Clinics, schools and offices disinfect rooms and corridors every day, often at night. A person with a hand sprayer does it unevenly and breathes the agent. They need a self-driving indoor robot that follows a stored map and spreads a dry disinfectant mist on all sides as it goes.

The maker is a specialist that sells through dealers. A dealer's fitter must be able to take the mist equipment off with hand tools, and cleaning staff must be able to drain the robot and push it away without power. An overflow must not wet the electronics.

The maker also builds a tray-carrying robot in larger numbers. The two should share frame, running gear and outer skin, so the seven tray positions, 77 mm apart, stay. Many sites already have ceiling markers for that robot.

The maker has an assembly hall and a small workshop. Its suppliers cover castings, electronics, springs, rubber, machining, sheet metal, extrusions, moulded, formed and printed plastics, and finishing.

| Target or limit | Value |
|---|---|
| Robots a year | 100 |
| Length, width, height | at most 600, 560, 1,450 mm |
| Mass, dry | at most 50 kg |
| Liquid | at least 20 L; rated load 24 kg |
| Mist | at least 1.8 L/h, droplets 5 to 15 µm |
| Running time at full mist | 5 h |
| Top speed | 1.2 m/s |
| Emergency stop from top speed | within 0.6 m, also on damp tiles (friction 0.3) |
| Aisle in which it turns round | 800 mm |
| Ramp; door sill | 5°; 10 mm |
| Charger, shared with the tray robot | 29.4 V, 3.5 A; full in 12 h |
| Draining a full load, unpowered | within 15 min |
| Protection; room temperature | IP20; 5 to 40 °C |

The designer's answer:

**Where 24 kg of liquid can stand**

I take 42 kg dry and 24 kg of liquid: 66 kg, or 647 N on the floor. The liquid is over a third of that and it disappears during the work, so it belongs close to the drive axle.

Low in the base would be steadiest. But 20 L over a 400 by 400 mm floor is 125 mm deep, and the battery packs with their strap take 81 mm. Together that is 206 mm, and the base has 171 mm between chassis and cover. A low tank would also need a pump. So the tank stands above the base, 10 mm behind the axle, and feeds by gravity. A controlled stop does not tip it: even with all 66 kg at the liquid's centre, 0.61 m up, a stop at 1.6 m/s² gives 64 N m, against 647 N × 0.15 m = 97 N m to the front casters. That is on the level: down a 5° ramp the slope adds 34 N m, 99 in all, so the true centre of mass has to be worked out.

The frame is the tray robot's arch: two uprights 428 mm apart inside, with all seven tray points. It leans back 15°, which turns the screen up towards a standing reader. The mist unit is a separate cabinet in a cradle between the uprights. Cranked braces tie the cradle to the lowest tray point, about 500 mm up, so that the tall tank does not rock on its deck.

The uprights are 6063 extrusions over 10 mm steel tongues. A 100 N push at the crown, 1.1 m above the weakest section, puts 55 N m on each tongue, 10 × 32 mm with a 5.5 mm hole off its middle: about 41 MPa. Sideways the tongues are thin, so an aluminium beam joins the feet and a 3 mm steel bridge joins the tops.

**Grip on damp tiles**

A 5° ramp asks for 647 × sin 5° = 56 N, or 2.0 N m at each 70 mm radius wheel. A stop from 1.2 m/s in 0.75 s asks for 66 × 1.6 = 106 N, or 3.7 N m. Direct-drive hub motors rated at 5 N m, with 9 N m at peak, cover both. A gearmotor 110 mm long behind the tyre would reach to 67 mm from the middle, and the packs end at 78 mm.

Grip is the harder limit. The stop needs 106 / 0.3 = 353 N on the two tyres. With six wheels on an uneven floor, rigid drive wheels could hang in the air, so each is pressed down by a spring: 12 mm of compression at 13.5 N/mm is 162 N, and the wheel's own weight brings it to about 185 N. The front casters are sprung too, at 85 N each, so that much of the liquid's weight goes to the tyres.

A single trailing arm would be simpler. With its pivot at axle height and 57 mm of length, a stop would shift 53 N × 70/57 = 65 N on or off a tyre that has 185 N. Two level, parallel links avoid that. The tyre stands 52.5 mm outside them and twists them, so they are channels of 4 mm steel. The C45 axle sees 300 N at 40.5 mm at full bump; at its flats that is about 44 MPa.

**Mist up, liquid down**

Air-blast nozzles need perhaps 50 L/min at 3 bar, which is 115 W in theory and two or three times that from a small compressor. Ultrasonic atomisers of 15 W give 350 mL/h each. Five make 1.75 L/h, just short; six make 2.1 L/h for 90 W.

Liquid falls from the tank through a valve into a shallow chamber over the atomisers. A fan drives the mist up a 63 mm pipe through the tank to four flat outlets, and condensate runs back. A baffle parts fountains from fan and floats.

With fan, computer, sensors, wheels and losses I budget 150 W. One 404 Wh pack lasts 2.7 h, so there are two: 808 / 150 = 5.4 h.

**Where a leak goes**

The feed valve has two seats in series. A second float, 8 mm above the working level, shuts it, and at 12 mm a standpipe leads the rest to a drip pan that holds the chamber's 1.1 L. Below lies the base cover, sealed all round by a sponge cord. The made boards must be varnished, which the model doesn't call for yet. Tank and chamber each have a cock, with a hose down the tail.

**Making a hundred a year**

The five outer shells are injection-moulded ABS with draft and 3 mm walls. Only the tray robot's numbers justify their moulds. What belongs to the mist robot alone avoids such tools: the tank is rotomoulded HDPE; chamber, dome and drip pan are vacuum-formed polypropylene with 3 to 5° of draft; grips and outlets are sintered nylon. Brackets, cabinet and cradle are laser-cut and bent, in stainless steel where liquid may stand. Wheel carriers are milled from 6061, because axle, links and spring must sit true in one block. Frameless motors, casters, packs, computer, sensors, valves and atomisers are bought.

Screen and camera cables climb the right upright, the stop loop the left. The stop button has two contacts: one brakes through the wheel driver, the other cuts the supply about a second later. Without supply, relays short the motor phases; a key in the tail opens them for pushing.

**Assembly and service**

Wheel units, cross members and packs go onto the chassis first, then the electronics tray, arch, shells and cover, then deck and cradle. The mist unit is built and leak-tested on a bench and slides in from behind. To remove it, the fitter drains it, pulls off the outlet head, unclips two hoses, undoes one plug and four screws, and slides it out.

**Check against the brief**

- Size: met, about 516 × 500 × 1,288 mm.
- Dry mass: 42 kg estimated; to be weighed.
- Liquid: met, 23.8 L. The 24 kg rating is to be proved with a full tank.
- Mist rate: 2.1 L/h by rating; what leaves the outlets is to be tested.
- Droplets: missed at the source. At 2.4 MHz they start at 2 to 3 µm, below the band, and must grow on the way up. Atomisers of 0.6 MHz must replace these: 4^(2/3) = 2.5 times the size, 5 to 7.5 µm, with size and output to be tested. Their disc, drive and depth of liquid have to be worked out with the supplier.
- Running time: 5.4 h by the power budget, with new packs. A loss of 7 % of capacity uses up the margin, so it is to be tested.
- Speed: met, 982°/s × 70 mm = 1.2 m/s.
- Emergency stop: 1.2 × 0.75 / 2 = 0.45 m. Damp grip is 111 N against 106 N, so it is to be tested. Down a damp 5° ramp 111 - 56 = 55 N is left, which takes 0.86 m: missed, so the controller must cap the speed there at 0.9 m/s, which takes 0.49 m.
- Aisle: met. The farthest corner is 313 mm from the turning centre, a circle of 626 mm.
- Ramp: met on the slope, 56 N against 111 N of damp grip. At its foot the tyres drop about 7 mm and lose half their load; that spot is to be tested.
- Sill: missed when damp, else to be tested. From standstill the front casters need about 177 N, which a damp floor does not give. Casters that climb with less than its 111 N must replace them; their size and load have to be worked out. Even then it needs a run-up when damp: to climb 10 mm from standstill, the 70 mm radius drive wheels need a friction of 0.6 at the sill's edge. The controller must take sills squarely and at 0.5 m/s: 66 × 0.5² / 2 = 8.3 J, against 647 N × 0.01 m = 6.5 J to lift the whole robot. The jolt is to be tested.
- Charging: 31.2 Ah / 3.5 A = 8.9 h plus the final taper; to be tested.
- Draining: about 9 min estimated; to be tested.
- IP20: missed to the letter. Underneath, the caster bays and the gaps round the drive wheels let the 12.5 mm ball in. The circuits behind them stay below 30 V. Each bay must be closed with sheet; how that clears the swinging caster and meets the shells has to be worked out. The lidar slot would let the ball in at 15 mm, so it is 12 mm high, 1.5 mm more than the 9 mm lenses above and below. The gaps round the wheels must shrink below 12.5 mm; the side shells' edge there, which a hanging wheel must still clear, has to be worked out.
- Temperature: the upright covers have room to grow at 40 °C; electronics heat is to be tested.
- Map and ceiling markers: lidar and an upward camera are fitted; finding the way by them is to be tested.
- Shared parts: arch and shells; whether the wheel springs suit the tray robot's load has to be worked out.
- Tray positions: met, seven at 77 mm, the lowest holding the braces. Removal with hand tools: met. Pushing without power: met, with the key.
- Overflow: met if one valve seat sticks. If both stick open, 12 mL/s fills 1.1 L in 90 s, and the sealed cover is the last barrier; whether it keeps out the rest of the tank must be proved before release.

Some weak spots remain. There is no holding brake, so unpowered on a ramp it creeps; it must be parked on the level. If the supply fails at speed, the shorted motors brake harder than the driver does, and how far the robot then nods is to be tested. Spring-applied wheel brakes, which a hand can free without power, must replace the shorting relays; 3 N m lies between the ramp's 2.0 and the driver's 3.7 N m. Their place beside the hubs and their hand release have to be worked out. There is no bumper and no cliff sensor. A safety-rated scanner must replace the lidar, and with floor sensors trip the stop more than 0.49 m ahead; the places of both and the scanner's slot have to be worked out. With the brakes, they must leave 5 h of running time: 808 / 5 - 150 = 11.6 W more than now for all of them. In a 10 mm dip only 27 N of spring force is left on a tyre; how it drives and stops there has to be worked out. Changing the packs means taking off mist unit, cradle, deck, base cover and electronics tray.

To the buyer: the 0.6 MHz atomisers, the wheel brakes, the safety-rated scanner, the floor sensors, the better-climbing front casters, the boards' varnish, the sheets of the caster bays and the narrower gaps round the drive wheels are not in the model that follows. All must come before its release.

design.py (build123d, millimetres) builds the pieces and their assembly, and ends with product, the parts list, where each made piece names the folder of its shop programs. Its other words: bodies: what moves as one, the first standing still; joins: how the copies of a body hold; joints: a tree, each at 0 in the pose drawn; stops: copies that meet at the end of a range; loops: pins that close a linkage; rolls: how it runs on the floor; springs: their two ends; order: each copy with the way it comes from, and how far; show: about six seconds of the product at work; along: threaded on before the wire is fixed; carries: the load of its use; yearly: how many are made in a year; spec: the ratings, loads, sizes and flows of such a product; drives: what moves each axis; tools: tool points with their payload; harnesses: wires and cables with their ends, holds and runs, cut to length; tolerances: datums, sizes and fits that matter, by piece. Part 1 of 5:

FILE: design.py
"""Dry-mist disinfection robot: a wheeled carrier with a leaning arch, and an ultrasonic mist unit."""
import functools
import math

from build123d import *


def sin(angle): return math.sin(math.radians(angle))
def cos(angle): return math.cos(math.radians(angle))
def tan(angle): return math.tan(math.radians(angle))


def both(points):
    """The points and their images across the middle plane."""
    return [(side * p[0], *p[1:]) for side in SIDES for p in points]


def whole(half):
    """A closed outline from its right half."""
    return half + [(-p[0], *p[1:]) for p in reversed(half)]


def corners(x, y, at=(0, 0)):
    return [(at[0] + i * x, at[1] + j * y) for i in SIDES for j in SIDES]


def ring(radius, count, start=0):
    return [(radius * cos(start + 360 * k / count), radius * sin(start + 360 * k / count)) for k in range(count)]


def oblong(w, h, r=0, at=(0, 0)):
    return [(at[0] + i * w / 2, at[1] + j * h / 2, r) for i, j in ((1, -1), (1, 1), (-1, 1), (-1, -1))]


SIDES, CENTRE = (1, -1), [(0, 0)]

# ---- Arch. Its own frame: x across, d back from its front face, s up along it.
LEAN, ARCH_Y, ARCH_Z = 15, -200, 115
ARCH = Pos(0, ARCH_Y, ARCH_Z) * Rot(-LEAN, 0, 0)
HEIGHT, HALF_W, EDGE_X, BEVEL_X, INNER_X = 1288, 250, 240, 222, 214
RIM_D, BEVEL_D, FLARE_D, ARCH_D, BACK_R = 3, 28, 50, 66, 10
SEAM_LOW, SEAM_HIGH = 190, 1050
WALL, GAP, DRAFT, BOSS_D = 3, 0.2, 0.6, 7
TONGUE_X, TONGUE_D, TONGUE_W = 217.5, 45.5, 32  # steel tongues inside the uprights
FOOT_SCREWS = [(TONGUE_D, 213), (TONGUE_D, 254)]
HEAD_SCREWS = [(TONGUE_D - 8, 1038), (TONGUE_D + 8, 1038), (TONGUE_D, 1012)]
TRAY_POINTS = [412 + 77 * k for k in range(7)]
POINT_W, POINT_H, POINT_DEEP, BRACE_SCREW = 22, 28, 1, (TONGUE_D, TRAY_POINTS[0])
CROWN_TOP, CROWN_DROP, CROWN_X, CROWN_SPRING, CROWN_FLARE, CROWN_FLAT = 1190, 11, 150, 1090, 26, 1215.2
LINING_S, POD_CHIN, POD_ROOT_X, POD_CHIN_X = 1148, 1034, 132, 94
SCREEN_S, LINING_D, EAR_D = 1100, 61.6, 14
SCREEN_SCREWS = [(x, SCREEN_S + s) for x in (-89, 89) for s in (-25, 40)]
POD_SCREWS, CROWN_SCREWS, FACE_SCREWS = both([(95, 1092), (107, 1134)]), both([(60, 1166), (168, 1166)]), both([(105, 1166)])
BRIDGE_S, BRIDGE_T = 1180, 3
STOP_X, STOP_D, TURRET_D, TURRET_W, TURRET_L = -155, 40, 36, 62, 50
STOP_GUARD_H, STOP_FLUTES = 18, 12  # latched, the fluted head still stands 12 over its guard

# ---- Base skin
BELLY_Z, WAIST_Z, LEDGE_Z, COVER_Z, SKIN_TOP = 36, 121, 202, 216, 305
BILGE_R, BILGE_ANGLE, HORN_R = 88, 75, 58
TAIL_Y, NOTCH_X, NOTCH_Y = 260, 58, 234
NOSE_BULGE, CHIN_BULGE, NOSE_BACK = 55, 16, -84
SLOT_X, SLOT_Z, SLOT_H, SLOT_TIP, SLOT_RELIEF = 208, 108, 12, (234, 134), 0.8  # too low for a 12.5 ball
CREASE_Z, SILL_S, SILL_D, SILL_FOOT = 186, 141, 64.5, 104.3
HOOD_Y, HOOD_NOSE, HOOD_X, HOOD_Z, HOOD_TOP, HOOD_SPLAY, HOOD_TILT = -226, 28, 116, 219, 251, 18, 22
HOOD_PORTS = both([(11, 206)])
PANE_W, PANE_H, PANE_T, PANE_AT = 68, 21, 1.5, (41, 15.5)
COVER_HALF = [(213, -95, 24), (213, -28, 40), (228, 2, 40), (228, 169, 42), (100, 214, 280)]
COVER_SCREWS, SHELF_AT, LEDGE_SCREW = [(188, -30), (200, 125), (102, 187)], (206, 98), (68, 192)
CHIN_LUGS = [(22, -203, -236, 20), (163, -208, -222.5, 13)]  # a row of screws under the chin: x, y, and where each one's lug begins and how wide it is
CHIN_SCREWS, CHIN_DROP = both([lug[:2] for lug in CHIN_LUGS]), 3.17
CORD_D, CORD_INSET, CORD_Z = 10, 11.3, LEDGE_Z + 1.8  # a sponge cord all round under the cover's skirt, squeezed by a quarter to two fifths
STRIP_Z, STRIP_W, STRIP_T, STRIP_BOND, STRIP_END, STRIP_LEAD_Y = 210.1, 7, 4, 0.25, 10, 24  # the light strip lies on the cover's skirt, and comes off with it
STRIP_LEAD = (COVER_HALF[2][0] - (STRIP_Z - LEDGE_Z), STRIP_LEAD_Y, STRIP_Z)
SHELL_SCREWS, CHEEK_SCREW = [(TONGUE_D, 100), (TONGUE_D, 26)], (36, 183)  # on the arch's feet
BEAM_D, BEAM_S = 53, 126
BEAM_SCREWS, SILL_SCREWS = [(BEAM_D, BEAM_S - 7), (BEAM_D, BEAM_S + 7)], both([(160, BEAM_S + 4)])

# ---- Mist unit
MIST_Y, CAB_W, CAB_L, CAB_R = 10, 292, 280, 20
DECK_Z, DECK_T, CAB_Z, TANK_Z, TANK_TOP = 258, 6, 272, 442, 836
TANK_TAPER, TANK_WALL = 7, 4
CRADLE_X, CRADLE_T, CRADLE_TOP, CHEEK_X = 155, 2, 598, 103
PANEL_W, PANEL_H, PANEL_Z, KNOB_Z = 142, 102, 360, 349
GRIP_Z, GRIP_W, GRIP_H, GRIP_DEEP = 782, 96, 44, 20
PLATE_W, PLATE_L, PLATE_T, SEAL_T = 260, 248, 4, 1.5
RISER_D, STEM_D, OUTLET_Z, OUTLET_RISE, OUTLET_ROOT, OUTLET_TIP = 63, 70, 929, 22.5, 48, 192
OUTLET_TURN = 41
FILLER_AT, INLET_AT = (-75, 5), (95, 760)  # the filler lies between two outlets

# ---- Chassis
CHASSIS_T, MEMBER_Z, MEMBER_T = 6, 83, 6
FLOOR_Z, MEMBER_TOP = BELLY_Z + CHASSIS_T, MEMBER_Z + MEMBER_T
CHASSIS_HALF = [(172, -216, 8), (172, 165, 20), (140, 204, 20), (62, 226, 2), (NOTCH_X - 1, NOTCH_Y, 2)]
CASTERS, CASTER_D, CASTER_W, CASTER_TRAIL = both([(135, 176), (103, -172)]), 65, 24, 22  # the rear pair stands in the corners of the shell
REAR_CASTERS, FRONT_CASTERS = CASTERS[::2], CASTERS[1::2]
# The front pair is sprung, 85 N each as drawn and 5 N/mm, so that the tank's weight goes to the tyres; the robot stands level when full
ARM_PIVOT, ARM_BUMP, ARM_DROOP, ARM_SPRING_Y, ARM_SPRING = (-40, 44), 3, 9, -22, (16, 9, 30)
ARM_RANGE = [round(math.degrees(math.asin(rise / (CASTER_TRAIL - ARM_PIVOT[0]))), 1) for rise in (-ARM_DROOP, ARM_BUMP)]
CASTER_PLATE, CASTER_HOLES, CASTER_ROOM = 60, corners(23, 23), CASTER_TRAIL + CASTER_D / 2 + 2.5
SPACERS = both([(46, -205), (40, -116), (158, -122), (160, 106), (84, 116), (64, 215)])
SPACER_SEAT = (13, 1)  # diameter and depth of the recesses that locate each spacer in the chassis and in its cross member
POST_D, POSTS, PILLARS = 20, both([(115, 85), (115, -60)]), both([(66, 114), (82, -134)])
FOOT_T, FOOT_BOLTS = 10, [(191, -180), (191, -122)]
TAIL_BOLTS, TAIL_HEM, TAIL_Z, JACK_X = both([(30, 219)]), 54, 150, -24
MAIN_AT, MAIN_CUTOUT, ROCKER_SWING, RELEASE_AT = (37, 160), (22, 30), 20, (-30, 178)  # main switch and push-release key, in the tail
GLAND_AT, POST_HOLE = (116, 172), 25
HATCH_AT, HATCH_D = (0, 80), 110  # over the blade fuses and the packs' plugs
SIDE_DRILLED = [((*SHELF_AT, MEMBER_TOP + 4), 4.5), ((*LEDGE_SCREW, LEDGE_Z), 4.5)]
PILOT, SMALL_PILOT = 2.8, 2.3  # for 3.5 and 2.9 thread-forming screws
CLINCH_HOLE, STANDOFF_HOLE, RIVET_NUT_D, RIVET_NUT_HEAD = {4: 5.4, 5: 6.4}, 4.2, 6, 1

# ---- Hub motor, along its axle from the middle of the tyre
WHEEL_D, WHEEL_W, WHEEL_X = 140, 45, 200
HUB_D, HUB_BORE, HUB_MOUTH, HUB_FLOOR, HUB_SCREWS = 120, 104, -25, 11, ring(56, 6)
HUB_CAP_R, HUB_CAP_H = 44, 1.5  # the raised disc on the wheel's outer face
STATOR_D, STACK, STATOR_TEETH, MAGNETS = 92, (-14, 6), 18, 20
OUTER_BEARING, INNER_BEARING, INNER_BEARING_Z = (12, 28, 8), (15, 32, 9), -32  # 6001 and 6002
HUB_COVER_T, AXLE_END, AXLE_FLATS, AXLE_BORE, STATOR_SEAT, LEAD_HOLE_Z = 4, -68.5, 13, 8, 17, -18.5
KEY_W, KEY_L, KEY_DEEP = 5, 14, 3  # DIN 6885
TYRE_KEYS, TYRE_KEY_W, TYRE_KEY_DEEP = (-10, 10), 6, 1.5  # grooves of the hub that the tyre is vulcanised into
HALL_ANGLES = [180 / STATOR_TEETH + 60 * k for k in (-1, 0, 1)]  # every third slot: 120 electrical degrees apart under ten pole pairs

# ---- Suspension: two level, parallel links, so that the motor's torque neither lifts the body nor unloads the tyre
CARRIER_X, CARRIER_W, CARRIER_TOP, TRAVEL = 147.5, 24, 76, 10
POST_Y, LUG_Y, LINK_ZS, EYE_R = -94, -37, (62, 106), 9
LINK_L = LUG_Y - POST_Y
SWING = round(math.degrees(math.asin(TRAVEL / LINK_L)), 1)
LINK_GAP, LINK_T, PIN_D, BUSH_D = 26.8, 4, 8, 10  # 0.8 of end play takes up the scatter of the bends
LINK_POST_L, LINK_POST_SCREWS, LINK_POST_DOWELS = 25, [(6, 6.5), (-6, -6.5)], [(-7.5, 8), (7.5, -8)]
CAP_T, CAP_SCREWS, CAP_Z = 10, [(0, -16), (0, 16)], (WHEEL_D + AXLE_FLATS) / 2
SPRING_Y, SPRING_Z, SPRING_D, SPRING_WIRE, SPRING_L, SPRING_SEAT = 48, 74, 21, 3, 75, 21.5
SPRING_FREE, SPRING_COILS = 87, 10.5  # 13.5 N/mm: each tyre has 185 N with the tank full, 130 N with it empty
PAD_T, SLEEVE, ROD_L, ROD_HOLE = 6, (14, 8.5, SPRING_L - TRAVEL), 135, 11

# ---- Packs and electronics
PACK_W, PACK_L, PACK_H, PACK_X, MAT_T, SHEET_T, STRAP_SCREWS = 78, 200, 75, 39, 1, 1.5, corners(96, 10)
MAT_Z, PACK_Z, STRAP_H = FLOOR_Z + SHEET_T, FLOOR_Z + SHEET_T + MAT_T, MAT_T + PACK_H + 2
TRAY_Z, TRAY_T, STANDOFF_L, BOARD_T = 132, 2, 10, 1.6
BOARD_Z, TIE_SLOTS = TRAY_Z + STANDOFF_L, both([(95, 36), (95, -24)])
BOARDS = {"Computer": (100, 70, 45, -88), "Expansion board": (70, 45, -55, -100), "Amplifier": (60, 40, -60, -40),  # width, length, x, y
          "Controller board": (90, 56, 48, -16), "Power board": (170, 80, 0, 62), "Mist board": (136, 60, -62, 100), "Brake board": (70, 80, -120, 161)}
TRAY_BOARDS = list(BOARDS)[:5]
LIDAR_Y, LIDAR_SCREWS, BRACKET_FEET = -198, corners(20, 20), both([(11, 76)])
DEPTH_LENS, DEPTH_T, DEPTH_RISE = (0, 2, -6.5), 10, 4  # behind their leaning windows the cameras look 4 degrees up: a 58 degree field has the floor from 0.5 m on
DRIVER_Y, DRIVER_H, DRIVER_SCREWS = 165, 28, corners(70, 34)
CONVERTER_AT, CONVERTER_H, CONVERTER_SCREWS = (124, 166), 32, [(0, -32), (0, 32)]
SPEAKER_AT, SPEAKER_SCREWS = (192, 137), corners(20, 20)

# ---- Inside the mist unit, about its upright axis
WRAP_T, SHELF_T, PAN_LIP, BACK_X = 1.2, 2, 22, 105
PAN_SCREWS = [(y, z) for z in (CAB_Z + 13, TANK_Z - 13) for y in (-90, 70)]
BACK_SCREWS, CRADLE_TIES = corners(114, 45, (0, 360)), [(-58, 304), (112, 304)]
TIE_HOLE, TIE_SLEEVE = 12, (8, 4.3, 11)  # a sleeve in a grommet at each tie: the cabinet slides in with 5 to spare on each side
COUPLER_AT = (86, 350)  # the one plug between carrier and mist unit
CRADLE_BOLTS, CAB_FEET = [(137, y) for y in (-100, 10, 120)], corners(112, 95)
TUB_W, TUB_L, TUB_Y, TUB_Z, TUB_TOP, TUB_WALL, TUB_RIM, LID_T = 220, 150, -28, 314, 382, 2.9, 18, 6
GASKET_STOP, CHAMBER_GASKET_T, TOP_GASKET_T = (8, 4.3, 4), 6, 7  # closed-cell EPDM, squeezed by 2 down to a stop ring on each screw
LID_Z, RIM_Z = TUB_TOP + GASKET_STOP[2], TUB_TOP - 3
LID_TOP = LID_Z + LID_T
TUB_POSTS = [(x, TUB_Y + end * (TUB_L / 2 + 10)) for x in (-119, 0, 119) for end in (-1, 1)]
PIEZOS = [(-34 + 44 * i, TUB_Y + 44 * j) for i, j in ((-1, 1), (-1, 0), (-1, -1), (0, 0), (0, -1), (1, -1))]  # under the dome, none under the riser
DOME_PLAN, DOME_TOP, DOME_WALL = oblong(156, 152, 22, (-27, -25)), 432, 2  # 74 of air over the bath for the fountains
BAFFLE_X, BAFFLE_L, BAFFLE_T = 30, 128, 3  # parts the fountains from the calm bay of fan, valve, float and overflow
FAN_AT, VALVE_AT, LEVEL_AT, FLOOD_AT, SENDER_AT = (83, -22), (78, -74), (89, 22), (63, 22), (-60, 85)
LEVEL_DROP, FLOOD_DROP, SENDER_L = 29, 21, 370  # the second float trips 8 over the bath, before the overflow runs, and shuts the feed valve by itself
DRAIN_AT, OVERFLOW_AT, DRAIN_Z, OVERFLOW_Z = (18, -15), (45, -15), 299, 368  # the overflow's lip is 12 over the bath
BULKHEAD_HOLE, BULKHEAD_L = 12.5, 9.5
VALVE_SEAT = 3  # passes 12 mL/s under a full tank; the overflow takes about 30
HOSE_D, HOSE_BORE, HOSE_BEND, HOSE_HOLE, HOSE_END_Z, HOLDER_Z, HOLDER_H = 12, 8, 45, 16, 32, 72, 13
SUMP_AT, SUMP_D, SUMP_BORE, SUMP_H = (0, 76), 45, 32, 12  # spin-welded under the floor, so that the tank drains to its last drop
SUMP_Z, FULL_Z = TANK_Z - SUMP_H, 790  # full is 23.8 L
DRAINS = [(DRAIN_AT[0], DRAIN_Z), (SUMP_AT[0], SUMP_Z - TUB_Z + DRAIN_Z)]  # the cocks of the chamber and of the tank
HOSE_HOLDERS = [(x, HOLDER_Z) for x, _ in DRAINS]
TANK_STUDS, STUD_FOOT, STUD_THREAD = both([(116, 40)]), (28, 1.8), (12, 1.5, 12)  # spin-welded under the floor, which so needs neither pocket nor hole for them
TANK_MOUTH, RISER_HOLE, RISER_L, RISER_LEAD = oblong(212, 200, 12), 74, 467, (1.1, 4)
FILLER_D, FILLER_THREAD, FILLER_PITCH, FILLER_SEAL_T = 60, 52, 3, 3
PLATE_SCREWS = corners(114, 108) + [(118, 0), (-118, 0), (0, 112), (0, -112)]
GRIP_SCREWS, GRIP_FLOOR = both([(28, 8)]), 3 - GRIP_DEEP

# ---- Drip pan between base cover and deck, under the overflow and the cabinet's air slots; it holds the chamber's 1.1 L
DRIP_X, DRIP_FRONT, DRIP_BACK, DRIP_TOP, DRIP_WALL, DRIP_RIM = 99, -84, 138, DECK_Z - 3, 2, 5
DRIP_TUNNEL, DRIP_SNAP = (HATCH_D / 2 + 6, 3), 1.2  # half width and height of the way for the hatch plug; how far the rim springs past the rear posts


# ================================================================ Modelling helpers
X, Y, Z = Vector(1, 0, 0), Vector(0, 1, 0), Vector(0, 0, 1)
CUT, KEEP, STAND = Mode.SUBTRACT, Mode.INTERSECT, (Align.CENTER, Align.CENTER, Align.MIN)


def on_arch(x, d, s):
    return (ARCH * Pos(x, d, s)).position


def arch_y(z, d=0):
    """Where the arch's plane at depth d crosses the height z."""
    return ARCH_Y + (z - ARCH_Z) * tan(LEAN) + d / cos(LEAN)


def facing(at, way, x=None):
    """A place whose z axis points along way."""
    way = Vector(way)
    return Plane(at, x_dir=x or (Y if abs(way.X) > 0.9 else X), z_dir=way).location


def rounded(points):
    """A closed wire through (u, v) or (u, v, corner radius)."""
    spots, turns = [Vector(p[0], p[1]) for p in points], []
    for k, p in enumerate(points):
        here = spots[k]
        back, on = (spots[k - 1] - here).normalized(), (spots[(k + 1) % len(spots)] - here).normalized()
        radius, half = p[2] if len(p) > 2 else 0, back.get_angle(on) / 2
        run = radius / tan(half)
        turns.append((here + back * run, here + (back + on).normalized() * (radius / sin(half) - radius), here + on * run) if radius else (here,))
    edges = []
    for turn, after in zip(turns, turns[1:] + turns[:1]):
        if len(turn) > 1:
            edges.append(Edge.make_three_point_arc(*turn))
        if (after[0] - turn[-1]).length > 1e-6:
            edges.append(Edge.make_line(turn[-1], after[0]))
    return Wire(edges)


def sketch(plane, points):
    """The face inside an outline, looking along the plane's normal."""
    face = Face(rounded(points))
    return (face if face.normal_at().Z > 0 else -face).moved(plane.location)


def inset(points, by):
    """An anticlockwise outline, moved inward."""
    spots, out = [Vector(p[0], p[1]) for p in points], []
    for k, p in enumerate(points):
        a, b = (spots[k] - spots[k - 1]).normalized(), (spots[(k + 1) % len(spots)] - spots[k]).normalized()
        moved = spots[k] + Z.cross(a + b) * (by / (1 + a.dot(b)))
        radius = p[2] if len(p) > 2 else 0
        out.append((moved.X, moved.Y, radius and max(radius - by * math.copysign(1, a.cross(b).Z), 0.2)))
    return out


def folded(path, t, r):
    """The section of a bent sheet that lies to the left of path, with inside radius r."""
    spots, near, far = [Vector(*p) for p in path], [], []
    for k, p in enumerate(spots):
        a = (p - spots[k - 1] if k else spots[1] - p).normalized()
        b = (spots[k + 1] - p).normalized() if k + 1 < len(spots) else a
        q, turn = p + Z.cross(a + b) * (t / (1 + a.dot(b))), round(a.cross(b).Z, 6)
        near.append((p.X, p.Y, turn and (r + t if turn > 0 else r)))
        far.append((q.X, q.Y, turn and (r if turn > 0 else r + t)))
    return near + far[::-1]


def level(z): return Plane.XY.offset(z)
def across(x): return Plane.YZ.offset(x)
def upright(y): return Plane.XZ.offset(-y)


def slab(plane, points, depth, mode=Mode.ADD):
    extrude(sketch(plane, points), amount=depth, dir=plane.z_dir, mode=mode)


def block(xs, ys, zs, mode=Mode.ADD, frame=Location()):
    with Locations(frame * Pos(sum(xs) / 2, sum(ys) / 2, sum(zs) / 2)):
        Box(abs(xs[1] - xs[0]), abs(ys[1] - ys[0]), abs(zs[1] - zs[0]), mode=mode)


def pins(plane, points, d, length, mode=Mode.ADD):
    """Round bosses on the plane, along its normal (against it for a negative length)."""
    with Locations(*[plane.location * Pos(u, v, length / 2) for u, v in points]):
        Cylinder(d / 2, abs(length), mode=mode)


def holes(plane, points, d, depth):
    pins(plane, points, d, depth, CUT)


def turned(points, mode=Mode.ADD):
    """A body of revolution about z from its (radius, z) section."""
    revolve(sketch(Plane.XZ, points), Axis.Z, mode=mode)


def other_hand(part):
    with BuildPart() as p:
        add(part)
        mirror(about=Plane.YZ, mode=Mode.REPLACE)
    return p.part


# ================================================================ Base shells
def bilge(wall=0):
    """(height, half width, share of the full bulge) up the rounded lower corner."""
    angles = [BILGE_ANGLE * k / 5 for k in range(5, -1, -1)]
    return [(WAIST_Z - (BILGE_R - wall) * sin(a), HALF_W - BILGE_R + (BILGE_R - wall) * cos(a), (cos(a) - cos(BILGE_ANGLE)) / (1 - cos(BILGE_ANGLE))) for a in angles]


def closed_curve(runs):
    """A closed wire of lines and Bezier curves, each given by its control points."""
    return Wire([Edge.make_line(*run) if len(run) == 2 else Edge.make_bezier(*run) for run in runs])


def mirrored(runs):
    return [[(-x, y, z) for x, y, z in reversed(run)] for run in reversed(runs)]


def tub_section(z, w, tail, start):
    y0, y1, edge = arch_y(z, start), arch_y(z, FLARE_D), w - (HALF_W - EDGE_X)
    half = [[(edge, y0, z), (w, (y0 + y1) / 2, z), (w, y1, z)], [(w, y1, z), (w, tail - 110, z)],
            [(w, tail - 110, z), (w, tail - 45, z), (w - 25, tail - 25, z), (w / 2, tail, z), (0, tail, z)]]
    return closed_curve(half + mirrored(half) + [[(-edge, y0, z), (edge, y0, z)]])


def drawn(x):
    """How far the side shell's top and belly have drawn in at x, for the mould."""
    return (x - NOTCH_X) * tan(DRAFT)


def tub(wall=0):
    """The white right half of the base, or with a wall the room inside it."""
    start = RIM_D - bool(wall)
    rises = [(SKIN_TOP + wall - WAIST_Z) * k / 4 for k in range(5)]

    def saddle(x):
        top, d = LEDGE_Z - wall - drawn(x), ARCH_D - wall + drawn(INNER_X) - drawn(x)
        return sketch(across(x), [(arch_y(330, d), 330), (arch_y(top, d), top, HORN_R + wall), (300, top), (300, 330)])

    with BuildPart() as p:
        add(Solid.make_loft([tub_section(WAIST_Z + h, HALF_W - wall, TAIL_Y - wall - h / 5 - h * h / 700, start) for h in rises]))
        block((-300, 20), (-300, 300), (0, 330), CUT)
        loft([saddle(0), saddle(260)], ruled=True, mode=CUT)
        fillet([e for e in p.edges() if (e @ 0.5).X > 21 and (e @ 0.5).Z < SKIN_TOP - 1
                and all(q.Z > LEDGE_Z - 8 and q.Y > arch_y(q.Z, ARCH_D - 5) for q in (e @ 0, e @ 1))], BACK_R - wall)
        add(Solid.make_loft([tub_section(z, w, TAIL_Y - wall - 22 * (1 - full), start) for z, w, full in bilge(wall)]))
        slab(upright(300), [(-300, 0), (260, 0), (260, BELLY_Z + wall + drawn(260)), (NOTCH_X - wall, BELLY_Z + wall), (NOTCH_X - wall, 330), (-300, 330)], 600, CUT)
    return p.part


def bosses(plane, points, d, length, mode=Mode.ADD):
    """Drafted bosses whose tips lie on the plane and whose roots lie along its normal."""
    with Locations(*[plane.location * Pos(u, v) for u, v in points]):
        Cone(d / 2, d / 2 + length * tan(DRAFT), length, align=STAND, mode=mode)


def side_room():
    """All that is hollow or open in the side shell."""
    (x, y), tongue = SHELF_AT, Plane(ARCH * across(TONGUE_X + FOOT_T).location)
    lugs = [q for (u, v), flank in zip(COVER_SCREWS, (38, 14)) for q in ((INNER_X, v - 14, 3), (u - 9, v - 10, 6), (u - 9, v + 10, 6), (INNER_X, v + flank, 3))]
    out, ahead = CASTERS[0][0] + CASTER_ROOM, CASTERS[0][1] - CASTER_ROOM
    caster_bay = [(0, ahead - 3), (out + 1, ahead, CASTER_ROOM), (out - 2, 300), (0, 300)]
    with BuildPart() as p:
        add(tub(WALL))
        slab(level(LEDGE_Z - 12), [(0, -200), (INNER_X, -200), *lugs, (INNER_X, 158, 18), (100, 183, 100), (0, 186)], 140)
        slab(level(BELLY_Z - 1), inset(whole([(CHASSIS_HALF[0][0], -240)] + CHASSIS_HALF[1:]), -0.5), CHASSIS_T + 1)
        slab(level(0), [(150, -80), (WHEEL_X + 30, -77, 16), (WHEEL_X + 30, 77, 16), (150, 80)], WAIST_Z - 20)  # wheel arch
        extrude(sketch(Plane(Pos(0, 0, TAIL_HEM + 2) * Rot(0, DRAFT, 0)), caster_bay), amount=-TAIL_HEM)
        slab(Plane(ARCH * upright(120).location), [(200, SEAM_LOW - 0.7), (260, SEAM_LOW), (260, 260), (200, 260)], 140)
        loft([sketch(across(u), oblong(w, t, 0, (y, MEMBER_TOP + 1.4))) for u, w, t in ((x - 8, 20, 2.2), (HALF_W, 32, 3.3))], ruled=True, mode=CUT)
        bosses(tongue, SHELL_SCREWS, BOSS_D, 20.5, CUT)
        bosses(-tongue.offset(18), [(d, -s) for d, s in SHELL_SCREWS], PILOT - 0.2, 18)
    return p.part


def cover_bosses():
    with BuildPart() as p:
        bosses(-level(COVER_Z - WALL), [(x, -y) for x, y in COVER_SCREWS], BOSS_D, 14)
        bosses(level(COVER_Z - WALL - 12), COVER_SCREWS, PILOT - 0.1, 12, CUT)
    return p.part


@functools.cache
def make_side_shell_right():
    with BuildPart() as p:
        add(tub())
        add(side_room(), mode=CUT)
        add(cover_bosses())
        for (x, y, z), d in SIDE_DRILLED:
            holes(level(z), [(x, y)], d, -6)
    return p.part


def make_side_shell_left(): return other_hand(make_side_shell_right())


def bulge(z):
    """How far the middle of the black front stands ahead of the arch, above the waist."""
    return 1 + (NOSE_BULGE - 1) * (1 - ((z - WAIST_Z) / (SKIN_TOP - WAIST_Z)) ** 2)


def nose(wall=0):
    """The solid behind the bowed black front, or with a wall behind its inner face."""
    def section(z, w, sag):
        wide, back = w + 2 * wall, NOSE_BACK + wall
        apex = arch_y(z, wall) - sag
        y = apex + sag * (wide / w) ** 2
        half = [[(wide, y, z), (wide + 7, back, z)]]
        return closed_curve([[(-wide, y, z), (0, 2 * apex - y, z), (wide, y, z)]] + half + [[(wide + 7, back, z), (-wide - 7, back, z)]] + mirrored(half))

    with BuildPart() as p:
        add(Solid.make_loft([section(z, EDGE_X, bulge(z)) for z in (WAIST_Z + (SKIN_TOP - WAIST_Z) * k / 4 for k in range(5))]))
        add(Solid.make_loft([section(z, w - HALF_W + EDGE_X, CHIN_BULGE + (NOSE_BULGE - CHIN_BULGE) * full) for z, w, full in bilge()]))
    return p.part


def sill_opening(wall=0):
    """The lower end of the arch's opening, bevelled from a level crease on the front."""
    def loop(w, low, r, high, place):
        side = [(w, high + (low + r - high) * k / 4) for k in range(5)]
        bend = [(w - r + r * cos(22.5 * k), low + r - r * sin(22.5 * k)) for k in range(5)]
        floor = [((w - r) * (1 - k / 2), low) for k in range(5)]
        runs = [side, bend, floor] + [[(-u, v) for u, v in reversed(run)] for run in (bend, side)] + [[(-w, high), (w, high)]]
        return Wire([Edge.make_spline([place(u, v) for u, v in run], parameters=list(range(len(run)))) for run in runs])

    def on_nose(x, z): return Vector(x, arch_y(z) - bulge(z) * (1 - (x / EDGE_X) ** 2) - 0.6, z)
    def at_depth(d): return lambda x, s: on_arch(x, d, s)
    return Solid.make_loft([loop(BEVEL_X + wall, 70 - wall, 46 + wall, 225, at_depth(-90)),
                            loop(BEVEL_X + wall, CREASE_Z - 1.6 * wall, 46 + wall, 330, on_nose),
                            loop(INNER_X + 1.1 * wall, SILL_S - 1.1 * wall, 36 + wall, 225, at_depth(BEVEL_D)),
                            loop(INNER_X + 1.1 * wall - 1.2, sill_s(100) - 1.1 * wall, 36 + wall, 245, at_depth(100))], ruled=True)


def sill_s(d):
    """The sill lies level but for its draft."""
    return SILL_S + (d - BEVEL_D) * tan(LEAN + 1)


def hood(wall=0):
    """The hump over the two depth cameras."""
    plan = whole([(HOOD_NOSE, HOOD_Y, 30), (HOOD_X, HOOD_Y + (HOOD_X - HOOD_NOSE) * tan(HOOD_SPLAY), 20), (HOOD_X + 4, -50)])
    lean = (HOOD_TOP - 3 - HOOD_Z) * tan(HOOD_TILT)
    rows = [(CREASE_Z - 4 - 3 * wall, 2, 0), (HOOD_Z, 0, 0), (HOOD_TOP - 3, lean, DRAFT * bool(wall))] + ([] if wall else [(HOOD_TOP, lean + 4, DRAFT)])
    return Solid.make_loft([rounded(inset(plan, by + wall * 1.1)).moved(Pos(0, -180, z) * Rot(tilt, 0, 0) * Pos(0, 180)) for z, by, tilt in rows], ruled=True)


def pane_place(side):
    """The middle of a depth camera's window, with z looking out."""
    return Pos(side * HOOD_NOSE, HOOD_Y, HOOD_Z) * Rot(0, 0, side * HOOD_SPLAY) * Rot(90 - HOOD_TILT, 0, 0) * Pos(side * PANE_AT[0], PANE_AT[1])


def front_body():
    pane = oblong(PANE_W + 0.6, PANE_H + 0.6, 7.3)
    (tip, top), low, high = SLOT_TIP, SLOT_Z - SLOT_H / 2 + 1, SLOT_Z + SLOT_H / 2 - 1
    with BuildPart() as sweeps:  # the lidar slot runs out upward in a shallow relief at each end
        for side in SIDES:
            slab(upright(-170), [(side * x, z) for x, z in ((SLOT_X - 14, low), (tip - 8, SLOT_Z + 4), (tip, top), (SLOT_X - 6, high))], 90)
        add(nose().moved(Pos(0, SLOT_RELIEF)), mode=CUT)
    with BuildPart() as p:
        add(nose())
        add(sweeps.part, mode=CUT)
        add(sill_opening(), mode=CUT)
        add(hood())
        for side in SIDES:
            loft([sketch(Plane(pane_place(side)).offset(z), inset(pane, -0.6 * (z + PANE_T))) for z in (-PANE_T, 1)], ruled=True, mode=CUT)
            for x, v, start, wide in CHIN_LUGS:  # they reach under the chassis
                lug = [(start, wide, -1.5)] + [(y, wide + more, CHIN_DROP + (y - v - 4) * tan(0.7)) for y, more in ((start + 5, 2), (NOSE_BACK, 18))]
                loft([sketch(upright(y), oblong(w, drop + 3, 0, (side * x, BELLY_Z + (3 - drop) / 2))) for y, w, drop in lug], ruled=True)
        block((-300, 300), (NOSE_BACK, 0), (0, 330), CUT)
    return p.part


def front_room():
    """All that is hollow or open in the front shell."""
    low, high = SLOT_Z - SLOT_H / 2, SLOT_Z + SLOT_H / 2
    with BuildPart() as p:
        add(nose(RIM_D - GAP))
        add(sill_opening(WALL), mode=CUT)
        add(hood(WALL))
        block((-300, 300), (-60, 120), (SEAM_LOW - GAP, 260), frame=ARCH)
        block((-300, 300), (ARCH_D - WALL - GAP, 120), (100, 260), frame=ARCH)
        for side in SIDES:
            for (_, v, start, _), (x, wide) in zip(CHIN_LUGS, ((0, 110), (144, 40))):
                root = min(start + 8, CHASSIS_HALF[0][1] - 0.5)
                slab(across(side * x), [(root, BELLY_Z + 2), (root, BELLY_Z), (v + 7, BELLY_Z - (v + 7 - root) * tan(0.7)), (v + 7, 0), (0, 0), (0, BELLY_Z + 2)], side * wide)
        slab(upright(-190), whole([(SLOT_X - 10, low, 8), (SLOT_X + 4, high, 2)]), 90)  # lidar slot
        pins(upright(HOOD_Y + 8), HOOD_PORTS, 5, 10)
        for side in SIDES:
            extrude(sketch(Plane(pane_place(side)).offset(-1), oblong(PANE_W - 5, PANE_H - 5, 4.5)), amount=6, dir=Y)
    return p.part


def make_front_shell():
    with BuildPart() as p:
        add(front_body())
        add(front_room(), mode=CUT)
        holes(level(BELLY_Z + 1), CHIN_SCREWS, 4.5, -6)
        holes(Plane(ARCH * across(-TONGUE_X - 1).location), [CHEEK_SCREW], 4.5, 2 * TONGUE_X + 2)
    return p.part


def make_camera_window():
    with BuildPart() as p:
        slab(Plane.XY, oblong(PANE_W, PANE_H, 7), PANE_T)
    return p.part


def make_sill_panel():
    """Closes the front shell from behind; its shelf and two ears carry the cover's seal as far as the side shells."""
    d, s, shelf, edge = SILL_D, SILL_FOOT, 34, INNER_X - 1
    front = d - SHEET_T
    root, lug = on_arch(0, front, s), COVER_SCREWS[0][1] - 15
    with BuildPart() as p:
        slab(across(-edge), folded([(front, s + 10), (front, s), (front + shelf * cos(LEAN), s + shelf * sin(LEAN))], SHEET_T, SHEET_T), 2 * edge)
        slab(upright(d), whole([(edge, s + 10), (edge, sill_s(d) + 24), (edge - 2, sill_s(d) + 24), (edge - 14, sill_s(d) - 1, 30), (110, sill_s(d) - 1, 5), (102, sill_s(d) + 7, 5)]), SHEET_T)
        for side in SIDES:
            ear = ((edge - 34, root.Y + shelf - 2, 0), (edge, root.Y + shelf - 2, 0), (edge, lug, 3), (edge - 18, lug, 3))
            slab(Plane(ARCH.inverse() * level(root.Z).location), [(side * x, y, r) for x, y, r in ear], SHEET_T)
        holes(upright(d), SILL_SCREWS, 5, SHEET_T)
    return p.part


def along_the_cover(by, z, section, turn=0):
    """A section swept round the base cover's plan, moved inward."""
    way = rounded(inset(whole(COVER_HALF), by)).moved(Pos(0, 0, z))
    start = Plane(way @ 0, x_dir=(way % 0).cross(Z), z_dir=-(way % 0))
    sweep(section.moved(start.location * Rot(0, 0, turn)), way)


def make_cover_seal():
    with BuildPart() as p:
        along_the_cover(CORD_INSET, CORD_Z, Face(Wire.make_circle(CORD_D / 2)))
    return p.part


def make_tail_seal():
    """Fills the notch between the side shells, and stands out as a drip edge over the tail panel."""
    with BuildPart() as p:
        slab(Plane.XY, whole([(NOTCH_X + GAP, LEDGE_SCREW[1] + 2), (NOTCH_X + GAP, NOTCH_Y + 5, 3)]), WALL)
    return p.part


def cover_body(wall=0, skirt=0):
    """The dark top of the base, or with a wall the tool that it is formed over."""
    plan, slope = whole(COVER_HALF), math.sqrt(2)
    rows = [(LEDGE_Z - skirt, wall * slope - skirt), (COVER_Z - wall, COVER_Z - LEDGE_Z + wall * (slope - 1))]
    with BuildPart() as p:
        loft([sketch(level(z), inset(plan, by)) for z, by in rows], ruled=True)
        fillet(p.edges().group_by(Axis.Z)[-1], 8 - wall)
    return p.part


COVER_RIM = inset(whole(COVER_HALF), 1.2)  # routed, so that it has no knife edge


def make_base_cover():
    with BuildPart() as p:
        add(cover_body())
        add(cover_body(WALL, 1), mode=CUT)
        slab(level(LEDGE_Z), COVER_RIM, 20, KEEP)
        for points, d in ((POSTS, POST_HOLE), (both(COVER_SCREWS), 4.5), ([GLAND_AT], 16.5), ([HATCH_AT], HATCH_D)):
            holes(level(COVER_Z), points, d, -WALL)
        holes(across(STRIP_LEAD[0] + 3), [STRIP_LEAD[1:]], 3.5, -12)  # the strip's bond closes it
    return p.part


def make_light_strip():
    with BuildPart() as p:
        along_the_cover(STRIP_Z - LEDGE_Z, STRIP_Z, sketch(Plane.XY, oblong(STRIP_T, STRIP_W, 0, (STRIP_BOND + STRIP_T / 2, 0))), 45)
        block((-300, 300), (-100, STRIP_END), (0, 300), CUT)
    return p.part


# ================================================================ Uprights (in the arch's frame)
UPRIGHT_OUTLINE = [(BEVEL_X, 0, 3), (EDGE_X, 0, 1), (EDGE_X, RIM_D - GAP, 0.5), (236, RIM_D - GAP, 0.5), (236, 39, 0.5), (239.5, 39, 0.5), (239.5, 34, 0.5), (241.5, 34, 0.5),
                   (241.5, 46, 0.5), (239.5, 46, 0.5), (239.5, 41, 0.5), (236, 41, 0.5), (236, 63.8, 1), (TONGUE_X, 63.8, 0.5), (TONGUE_X, ARCH_D, 0.5), (INNER_X, ARCH_D, 1), (INNER_X, BEVEL_D, 8)]
UPRIGHT_DUCT = [(224, 2.4, 1), (234, 2.4, 1), (234, 61.9, 1), (TONGUE_X, 61.9, 0.4), (TONGUE_X, BEVEL_D - 3, 4)]
UPRIGHT_L = SEAM_HIGH - SEAM_LOW
UPRIGHT_COVER_L = UPRIGHT_L - 1.5  # the ABS cover is fixed at its foot, and has room under the crown to grow at 40 C


def make_upright_right():
    with BuildPart() as p:
        slab(level(SEAM_LOW), UPRIGHT_OUTLINE, UPRIGHT_L)
        slab(level(SEAM_LOW), UPRIGHT_DUCT, UPRIGHT_L, CUT)
        for s in TRAY_POINTS:
            slab(across(INNER_X), oblong(POINT_W, POINT_H, 3.5, (TONGUE_D, s)), POINT_DEEP, CUT)
        holes(across(INNER_X), [(TONGUE_D, s) for s in TRAY_POINTS[1:]], 5, 5)
        holes(across(INNER_X), FOOT_SCREWS + [BRACE_SCREW] + HEAD_SCREWS, 5.5, 5)
    return p.part


def make_upright_left(): return other_hand(make_upright_right())


def make_upright_cover_right():
    """Slides down the upright's T-rail."""
    flare = HALF_W - EDGE_X
    radius = ((FLARE_D - RIM_D) ** 2 + flare ** 2) / (2 * flare)
    knee = FLARE_D - radius * flare / (FLARE_D - RIM_D)
    with BuildPart() as p:
        slab(level(SEAM_LOW), [(EDGE_X, RIM_D), (HALF_W, knee, radius - 1), (HALF_W, ARCH_D, BACK_R), (TONGUE_X + 0.5, ARCH_D), (TONGUE_X + 0.5, ARCH_D - 2),
                               (HALF_W - 2, ARCH_D - 2, BACK_R - 2), (HALF_W - 2, knee + 0.4, radius - 3), (EDGE_X - 2.2, RIM_D)], UPRIGHT_COVER_L)
        for way, root in ((-1, 247.5), (1, 249)):
            slab(level(SEAM_LOW), [(x, 40 + way * d) for x, d in ((root, 8.3), (237.2, 8.3), (237.2, 3), (239.2, 3), (239.2, 6.3), (root, 6.3))], UPRIGHT_COVER_L)
    return p.part


def make_upright_cover_left(): return other_hand(make_upright_cover_right())


def make_tray_point_cover():
    with BuildPart() as p:
        slab(Plane.XY, oblong(POINT_W - 0.6, POINT_H - 0.6, 3.2), 1.5)
    return p.part


# ================================================================ Crown (in the arch's frame)
def crown_section(d, flare, wall=0, foot=SEAM_HIGH - 40):
    full, rise = EDGE_X + (HALF_W - EDGE_X) * flare - wall, CROWN_FLARE * flare - wall
    spring, eave = CROWN_SPRING + CROWN_FLARE * flare / 2, CROWN_TOP - CROWN_DROP + rise
    low, knee, high = [(full - (s - SEAM_HIGH) * tan(DRAFT), d, s) for s in (foot, spring, spring + 0.6 * (eave - spring))]
    reach = 0.6 * (full - CROWN_X)
    half = [[low, knee], [knee, high, (CROWN_X + reach, d, eave - reach * 2 * CROWN_DROP / CROWN_X), (CROWN_X, d, eave)]]
    return closed_curve(half + [[(CROWN_X, d, eave), (0, d, eave + 2 * CROWN_DROP), (-CROWN_X, d, eave)]] + mirrored(half) + [[(-low[0], d, foot), low]])


def crown_back(s):
    return ARCH_D - (s - SEAM_HIGH) * tan(DRAFT)


def crown_body(wall=0):
    """The white crown, or with a wall the room inside it."""
    foot = SEAM_HIGH + GAP - 5 * wall
    with BuildPart() as p:
        extrude(Face(crown_section(FLARE_D, 1, wall, foot)), amount=20, dir=Y)
        slab(across(-300), [(crown_back(1000) - wall, 1000), (80, 1000), (80, 1300), (crown_back(1300) - wall, 1300)], 600, CUT)
        fillet([e for e in p.faces().sort_by(Axis.Y)[-1].edges() if (e @ 0.5).Z > foot + 1], BACK_R - wall)
        add(Solid.make_loft([crown_section(RIM_D, 0, wall * 1.2, foot), crown_section((RIM_D + FLARE_D) / 2, 0.75, wall * 1.1, foot), crown_section(FLARE_D, 1, wall, foot)]))
        block((-100, 100), (0, 80), (CROWN_FLAT, 1300), CUT)
        with Locations((STOP_X, STOP_D, BRIDGE_S + 8)):  # guard round the stop button
            Cone(23 - wall, 20.5 - wall, STOP_GUARD_H + 2 * wall, align=STAND)
    return p.part


def crown_room():
    with BuildPart() as p:
        add(crown_body(WALL))
        slab(upright(ARCH_D + 1), whole([(INNER_X, 1000), (INNER_X - 1.6, LINING_S - 0.6, 56)]), 10)
        slab(level(BRIDGE_S), oblong(TURRET_W + 0.6, TURRET_L + 0.6, 24.3, (0, TURRET_D)), 60)
    return p.part


def make_crown_cover():
    with BuildPart() as p:
        add(crown_body())
        add(crown_room(), mode=CUT)
        holes(upright(ARCH_D), CROWN_SCREWS, 4.5, 6)
    return p.part


def lining_outline(w, top, r, grown):
    return whole([(w, 990), (w, top, r), (POD_ROOT_X + grown + (top - 1164) * POD_SLOPE, top, 11), (POD_CHIN_X + grown, POD_CHIN - grown, 27)])


POD_SLOPE = (POD_ROOT_X - POD_CHIN_X) / (1164 - POD_CHIN)


def crown_opening(wall=0):
    """The upper end of the arch's opening, round the screen pod."""
    rows = [(-0.5, lining_outline(BEVEL_X, 1164, 74, 0)), (BEVEL_D, lining_outline(INNER_X, LINING_S, 56, 0.6)), (ARCH_D, lining_outline(INNER_X - 0.7, LINING_S - 0.7, 56, 1.4))]
    return Solid.make_loft([rounded(inset(points, -wall)).moved(upright(d).location) for d, points in rows], ruled=True)


GLASS_OUTLINE = [(0, 1166, 1300), (11 - POD_ROOT_X, 1156, 6), (6 - POD_CHIN_X, POD_CHIN + 9, 19), (POD_CHIN_X - 6, POD_CHIN + 9, 19), (POD_ROOT_X - 11, 1156, 6)]
GLASS_T = 1.5
POD_VENTS, POD_VENT_D = (1116, 1124, 1132), 50  # notches in the back edge of the pod's flanks
BUTTON_X, BUTTON_D, BUTTON_HOLE, LINING_DRAFT = 149, 45, 19.5, 0.7 / (ARCH_D - BEVEL_D)  # the power button keeps to the flat of the lining
BUTTON = facing((BUTTON_X, BUTTON_D, LINING_S - (BUTTON_D - BEVEL_D) * LINING_DRAFT), (0, -LINING_DRAFT, -1))


def face_body():
    with BuildPart() as p:
        add(Solid.make_loft([crown_section(0, 0), crown_section(LINING_D, 0, -3.5, SEAM_HIGH - 44)], ruled=True))
        add(crown_opening(), mode=CUT)
        slab(upright(GLASS_T), inset(GLASS_OUTLINE, -0.5), 3, CUT)
        bosses(upright(LINING_D - 12), POD_SCREWS, 4.4, LINING_D, CUT)  # the long bosses are cored from under the glass
    return p.part


def face_room():
    """All that is hollow or open in the crown's black face."""
    with BuildPart() as lip:  # pilots the white cover
        add(Solid.make_loft([crown_section(1, 0, 4.1), crown_section(8, 0, 4.3)], ruled=True))
        add(Solid.make_loft([crown_section(0, 0, 6.3, 900), crown_section(9, 0, 6.1, 900)], ruled=True), mode=CUT)
    with BuildPart() as p:
        block((-300, 300), (RIM_D - GAP, ARCH_D - 1), (1000, 1300))
        add(crown_opening(WALL), mode=CUT)
        add(lip.part, mode=CUT)
        slab(upright(1), inset(GLASS_OUTLINE, -2.5), -3, CUT)
        for points, d, depth in ((SCREEN_SCREWS + FACE_SCREWS, EAR_D, 10), (POD_SCREWS, LINING_D, 13)):
            bosses(upright(d), points, BOSS_D + 0.6 * (d > EAR_D), d - 2, CUT)
            bosses(-upright(d - depth), [(x, -s) for x, s in points], PILOT - 0.1, depth)
        for side in SIDES:
            slab(across(side * 150), [(-10, 1000), (70, 1000), (70, SEAM_HIGH + 1), (-10, SEAM_HIGH + 0.1)], side * 150)
            for s in POD_VENTS:
                slab(across(side * 113), [(POD_VENT_D, s - 1.3), (ARCH_D, s - 1.7), (ARCH_D, s + 1.7), (POD_VENT_D, s + 1.3)], side * 15)
        slab(upright(5), oblong(167, 102, 1, (0, SCREEN_S)), 6)
    return p.part


def make_crown_face():
    with BuildPart() as p:
        add(face_body())
        add(face_room(), mode=CUT)
        holes(Plane(BUTTON).offset(1), CENTRE, BUTTON_HOLE, -WALL - 2)
    return p.part


def make_pod_back():
    with BuildPart() as p:
        face = upright(LINING_D + WALL)
        slab(face, whole([(POD_CHIN_X + 1, POD_CHIN - 1, 27), (POD_ROOT_X - 3.5, LINING_S - 1, 1)]), WALL)
        holes(face, POD_SCREWS, 4, WALL)
    return p.part


def make_screen_glass():
    with BuildPart() as p:
        slab(upright(GLASS_T), GLASS_OUTLINE, GLASS_T)
    return p.part


# The ceiling camera looks straight up: its frame stands level in the leaning arch.
EYE = Pos(0, TURRET_D, (HEIGHT - ARCH_Z + TURRET_D * sin(LEAN)) / cos(LEAN)) * Rot(LEAN, 0, 0)
TURRET_SCREWS, EYE_SCREWS, EYE_SEAT = both([(25, TURRET_D)]), both([(14, 0)]), -19
TURRET_VENTS, TURRET_VENT = [18 * k for k in range(-3, 4)], oblong(3, 7, 1.2, (0, -8.5))  # round the front


def make_camera_turret():
    with BuildPart() as p:
        slab(level(BRIDGE_S + BRIDGE_T), oblong(TURRET_W, TURRET_L, 24, (0, TURRET_D)), 50)
        block((-50, 50), (-50, 50), (0, 40), CUT, EYE)
        fillet(p.faces().sort_by(Axis.Z)[-1].edges(), 2)
        holes(Plane(EYE), CENTRE, 44.6, -2)
        holes(Plane(EYE), CENTRE, 38, EYE_SEAT)
        holes(Plane(EYE), CENTRE, 20, -50)
        for angle in TURRET_VENTS:
            slab(Plane(EYE * Rot(0, 0, angle) * upright(-15).location), TURRET_VENT, 20, CUT)
        holes(Plane(EYE).offset(EYE_SEAT), EYE_SCREWS, SMALL_PILOT, -10)
        holes(level(BRIDGE_S + BRIDGE_T), TURRET_SCREWS, PILOT, 14)
    return p.part


def make_ceiling_window():
    with BuildPart() as p:
        Cylinder(22, 2, align=STAND)
    return p.part


# ================================================================ Tank and outlets (about the mist unit's upright axis)
def tank_body(wall=0):
    plan = oblong(CAB_W, CAB_L, CAB_R + 4)
    with BuildPart() as p:
        loft([sketch(level(TANK_Z + wall), inset(plan, wall)), sketch(level(TANK_TOP - wall), inset(plan, TANK_TAPER + wall))], ruled=True)
        fillet(p.edges().group_by(Axis.Z)[0] + p.edges().group_by(Axis.Z)[-1], 7 - wall)
        for side in SIDES:  # pockets for the grips
            with BuildPart(mode=CUT) as pocket:
                loft([sketch(Plane(tank_wall(side, 0, GRIP_Z)).offset(z), inset(oblong(GRIP_W, GRIP_H, 14), -z * tan(5) - wall)) for z in (6, -GRIP_DEEP - wall)], ruled=True)
                fillet(pocket.faces().sort_by(Axis.X)[0 if side > 0 else -1].edges(), 3 + wall)
    return p.part


TANK_LEAN = math.degrees(math.atan(TANK_TAPER / (TANK_TOP - TANK_Z)))
PLATE_Z = TANK_TOP + RIVET_NUT_HEAD + GASKET_STOP[2]
OUTLETS = [Rot(0, 0, OUTLET_TURN + 90 * k) * Pos(0, 0, OUTLET_Z) * Rot(90 - OUTLET_RISE, 0, 0) for k in range(4)]

DUCT_ROOT, DUCT_TIP = oblong(38, 19, 9), oblong(36, 10, 4.6)
STEM_SEAL_Z = PLATE_Z + 16


def make_outlet_stem():
    foot, r, bore = PLATE_Z + PLATE_T, STEM_D / 2, RISER_D / 2 + 0.25
    with BuildPart() as p:
        turned([(0, foot), (r, foot), (r, OUTLET_Z - 18, 60), (r + 3, OUTLET_Z + 2, 40), (r + 3, OUTLET_Z + 28, 8), (0, OUTLET_Z + 32)])
        for place in OUTLETS:
            slab(Plane(place).offset(20), DUCT_ROOT, OUTLET_ROOT - 20)
        for place in OUTLETS:
            slab(Plane(place), inset(DUCT_ROOT, 1.5), OUTLET_ROOT, CUT)
        turned([(0, foot), (bore + 1, foot), (bore, foot + 2), (bore, OUTLET_Z - 18), (bore + 3, OUTLET_Z + 2), (bore + 3, OUTLET_Z + 25, 5), (0, OUTLET_Z + 29)], CUT)
        holes(level(STEM_SEAL_Z - 1.35), CENTRE, RISER_D + 3.6, 2.7)  # a tenth of squeeze on a 2 mm cord, so that a hand pulls it off
    return p.part


def make_outlet_duct():
    length = OUTLET_TIP - OUTLET_ROOT
    with BuildPart() as p:
        loft([sketch(level(0), DUCT_ROOT), sketch(level(length), DUCT_TIP)], ruled=True)
        slab(level(0), inset(DUCT_ROOT, 1.7), -6)
        loft([sketch(level(z), inset(points, by)) for z, points, by in ((-6, DUCT_ROOT, 3), (2, DUCT_ROOT, 3), (12, DUCT_ROOT, 2), (length, DUCT_TIP, 1.5))], ruled=True, mode=CUT)
    return p.part


def tank_wall(side, y, z):
    """A place on the tank's leaning side, with z looking out and y up."""
    return Pos(side * (CAB_W / 2 - (z - TANK_Z) * tan(TANK_LEAN)), y, z) * Rot(0, 0, side * 90) * Rot(90 - TANK_LEAN, 0, 0)


def make_tank():
    with BuildPart() as p:
        add(tank_body())
        add(tank_body(TANK_WALL), mode=CUT)
        slab(level(TANK_TOP), TANK_MOUTH, -6, CUT)
        for points, d in ((CENTRE, RISER_HOLE), ([VALVE_AT], 16.5), ([SENDER_AT], 10.5), ([SUMP_AT], SUMP_BORE)):
            holes(level(TANK_Z), points, d, 6)
        for side in SIDES:
            holes(Plane(tank_wall(side, 0, GRIP_Z)).offset(1 - GRIP_DEEP), GRIP_SCREWS, 4.5, -7)
        holes(level(TANK_TOP), PLATE_SCREWS, RIVET_NUT_D, -6)
        holes(Plane(tank_wall(1, *INLET_AT)).offset(1), CENTRE, 12.5, -7)
    return p.part


STUD_END = STUD_FOOT[1] + STUD_THREAD[2]
STUD_OUTSIDE = [(STUD_THREAD[0] / 2 - 1, STUD_END), (STUD_THREAD[0] / 2, STUD_END - 1), (STUD_THREAD[0] / 2, STUD_FOOT[1]), (STUD_FOOT[0] / 2, STUD_FOOT[1])]


def make_tank_stud():
    with BuildPart() as p:
        turned([(0, STUD_END)] + STUD_OUTSIDE + [(STUD_FOOT[0] / 2, 0), (0, 0)])
    return p.part


def make_sump():
    with BuildPart() as p:
        add(tube(SUMP_D, BULKHEAD_HOLE, SUMP_H))
        holes(level(TANK_WALL), CENTRE, SUMP_BORE, SUMP_H)
    return p.part


def make_grip():
    mouth = oblong(GRIP_W, GRIP_H, 14)
    with BuildPart() as p:
        for wall, mode in ((0.6, Mode.ADD), (2.4, CUT)):
            with BuildPart(mode=mode) as cup:
                loft([sketch(level(z), inset(mouth, wall - z * tan(5))) for z in (wall, wall + 0.6 - GRIP_DEEP)], ruled=True)
                fillet(cup.edges().group_by(Axis.Z)[0], 4.5 - wall)
                if mode == Mode.ADD:
                    slab(Plane.XY, oblong(GRIP_W + 24, GRIP_H + 14, 16), 2)
        holes(level(GRIP_FLOOR), GRIP_SCREWS, 4.5, -3)
    return p.part


def make_top_plate():
    with BuildPart() as p:
        slab(Plane.XY, oblong(PLATE_W, PLATE_L, 12), PLATE_T)
        for points, d in ((CENTRE, RISER_D + 0.8), ([FILLER_AT], FILLER_D), (PLATE_SCREWS, 5)):
            holes(Plane.XY, points, d, PLATE_T)
    return p.part


def make_top_gasket():
    with BuildPart() as p:
        slab(Plane.XY, oblong(PLATE_W - 4, PLATE_L - 4, 10), TOP_GASKET_T)
        for points, d in ((CENTRE, RISER_D - 3), ([FILLER_AT], FILLER_D + 7), (PLATE_SCREWS, 9)):  # it hugs the riser
            holes(Plane.XY, points, d, TOP_GASKET_T)
    return p.part


THREAD_R, NECK_L = FILLER_THREAD / 2, 18
FILLER_CAP = [(0, 4), (31, 4), (32, 3), (32, 0), (THREAD_R - 2, 0), (THREAD_R - 2, -6), (THREAD_R, -6), (THREAD_R, -NECK_L), (THREAD_R - 2, -NECK_L - 2), (0, -NECK_L - 2)]
FINGER_HOLES = both([(12, 0)]), 18, 12  # places, diameter, depth: two fingers turn the cap
VENT_D = 6  # one in each finger hole: together twice the bore of the refill coupling
NECK_OUTSIDE = [(FILLER_D / 2 + r, z) for r, z in ((-0.6, 0), (-0.1, -0.5), (-0.1, -PLATE_T), (3, -PLATE_T), (3, -PLATE_T - 3), (-0.1, -PLATE_T - 3), (-0.1, -NECK_L))]


def make_filler_neck():
    """Cemented into the top plate from below."""
    with BuildPart() as p:
        turned(NECK_OUTSIDE + [(THREAD_R, -NECK_L), (THREAD_R, 0)])
    return p.part


def make_filler_cap():
    with BuildPart() as p:
        turned(FILLER_CAP)
        holes(level(4), FINGER_HOLES[0], VENT_D, -NECK_L - 6)
        holes(-level(4), *FINGER_HOLES)
    return p.part


def tube(d, bore, length):
    with BuildPart() as p:
        Cylinder(d / 2, length, align=STAND)
        holes(Plane.XY, CENTRE, bore, length)
    return p.part


def make_filler_seal(): return tube(FILLER_D - 2, FILLER_THREAD - 6, FILLER_SEAL_T)  # closed-cell EPDM, stretched into the relief of the cap's thread


def make_riser():
    """63 mm PVC pipe, with a 15 degree lead-in at each end for its seals."""
    r, (by, long) = RISER_D / 2, RISER_LEAD
    with BuildPart() as p:
        turned([(r - 2, 0), (r - by, 0), (r, long), (r, RISER_L - long), (r - by, RISER_L), (r - 2, RISER_L)])
    return p.part


RISER_COLLAR = (75, RISER_D + 0.2, 15)


def make_riser_collar(): return tube(*RISER_COLLAR)  # cemented on under the top plate, which so holds the riser down


# ================================================================ Mist cabinet
def make_cabinet_wrap():
    x, y = CAB_W / 2, CAB_L / 2
    with BuildPart() as p:
        slab(level(CAB_Z), folded([(-BACK_X, y), (-x, y), (-x, -y), (x, -y), (x, y), (BACK_X, y)], WRAP_T, CAB_R), TANK_Z - CAB_Z)
        holes(across(-x), PAN_SCREWS, 4.5, CAB_W)
        holes(across(-x), CRADLE_TIES, CLINCH_HOLE[4], CAB_W)
        holes(upright(y), BACK_SCREWS, CLINCH_HOLE[4], WRAP_T)
        holes(upright(-y), [(0, KNOB_Z)], 10.5, -WRAP_T)
    return p.part


PAN_X, PAN_Y = CAB_W / 2 - WRAP_T, CAB_L / 2 - WRAP_T - 0.3


def pan(t):
    """A sheet with four lips that fills the cabinet's section."""
    x, y, corner = PAN_X, PAN_Y, CAB_R + 6
    with BuildPart() as p:
        slab(upright(y - corner), folded([(-x, PAN_LIP), (-x, 0), (x, 0), (x, PAN_LIP)], t, t), 2 * (y - corner))
        slab(across(corner - x), folded([(-y, PAN_LIP), (-y, 0), (y, 0), (y, PAN_LIP)], t, t), 2 * (x - corner))
        slab(Plane.XY, oblong(2 * x - 10, 2 * y - 10, CAB_R - 4), t)
        holes(across(-x), [(v, z - CAB_Z) for v, z in PAN_SCREWS[:2]], CLINCH_HOLE[4], 2 * x)
    return p.part


def board_holes(name, placed=True):
    w, l, x, y = BOARDS[name]
    at = (x, y) if placed else (0, 0)
    return corners(w / 2 - 4.5, l / 2 - 4.5, at) + (corners(0, l / 2 - 4.5, at)[:2] if w > 120 else [])


COCK_HOLE, COCK_TAB = 21.5, 20  # passes G1/2; half width of the tab that a lip has for its cock


def cock_tab(x, z, t):
    slab(upright(PAN_Y), [(x - COCK_TAB, 10), (x + COCK_TAB, 10), (x + COCK_TAB, z + 19, 6), (x - COCK_TAB, z + 19, 6)], t)
    holes(upright(PAN_Y), [(x, z)], COCK_HOLE, t)
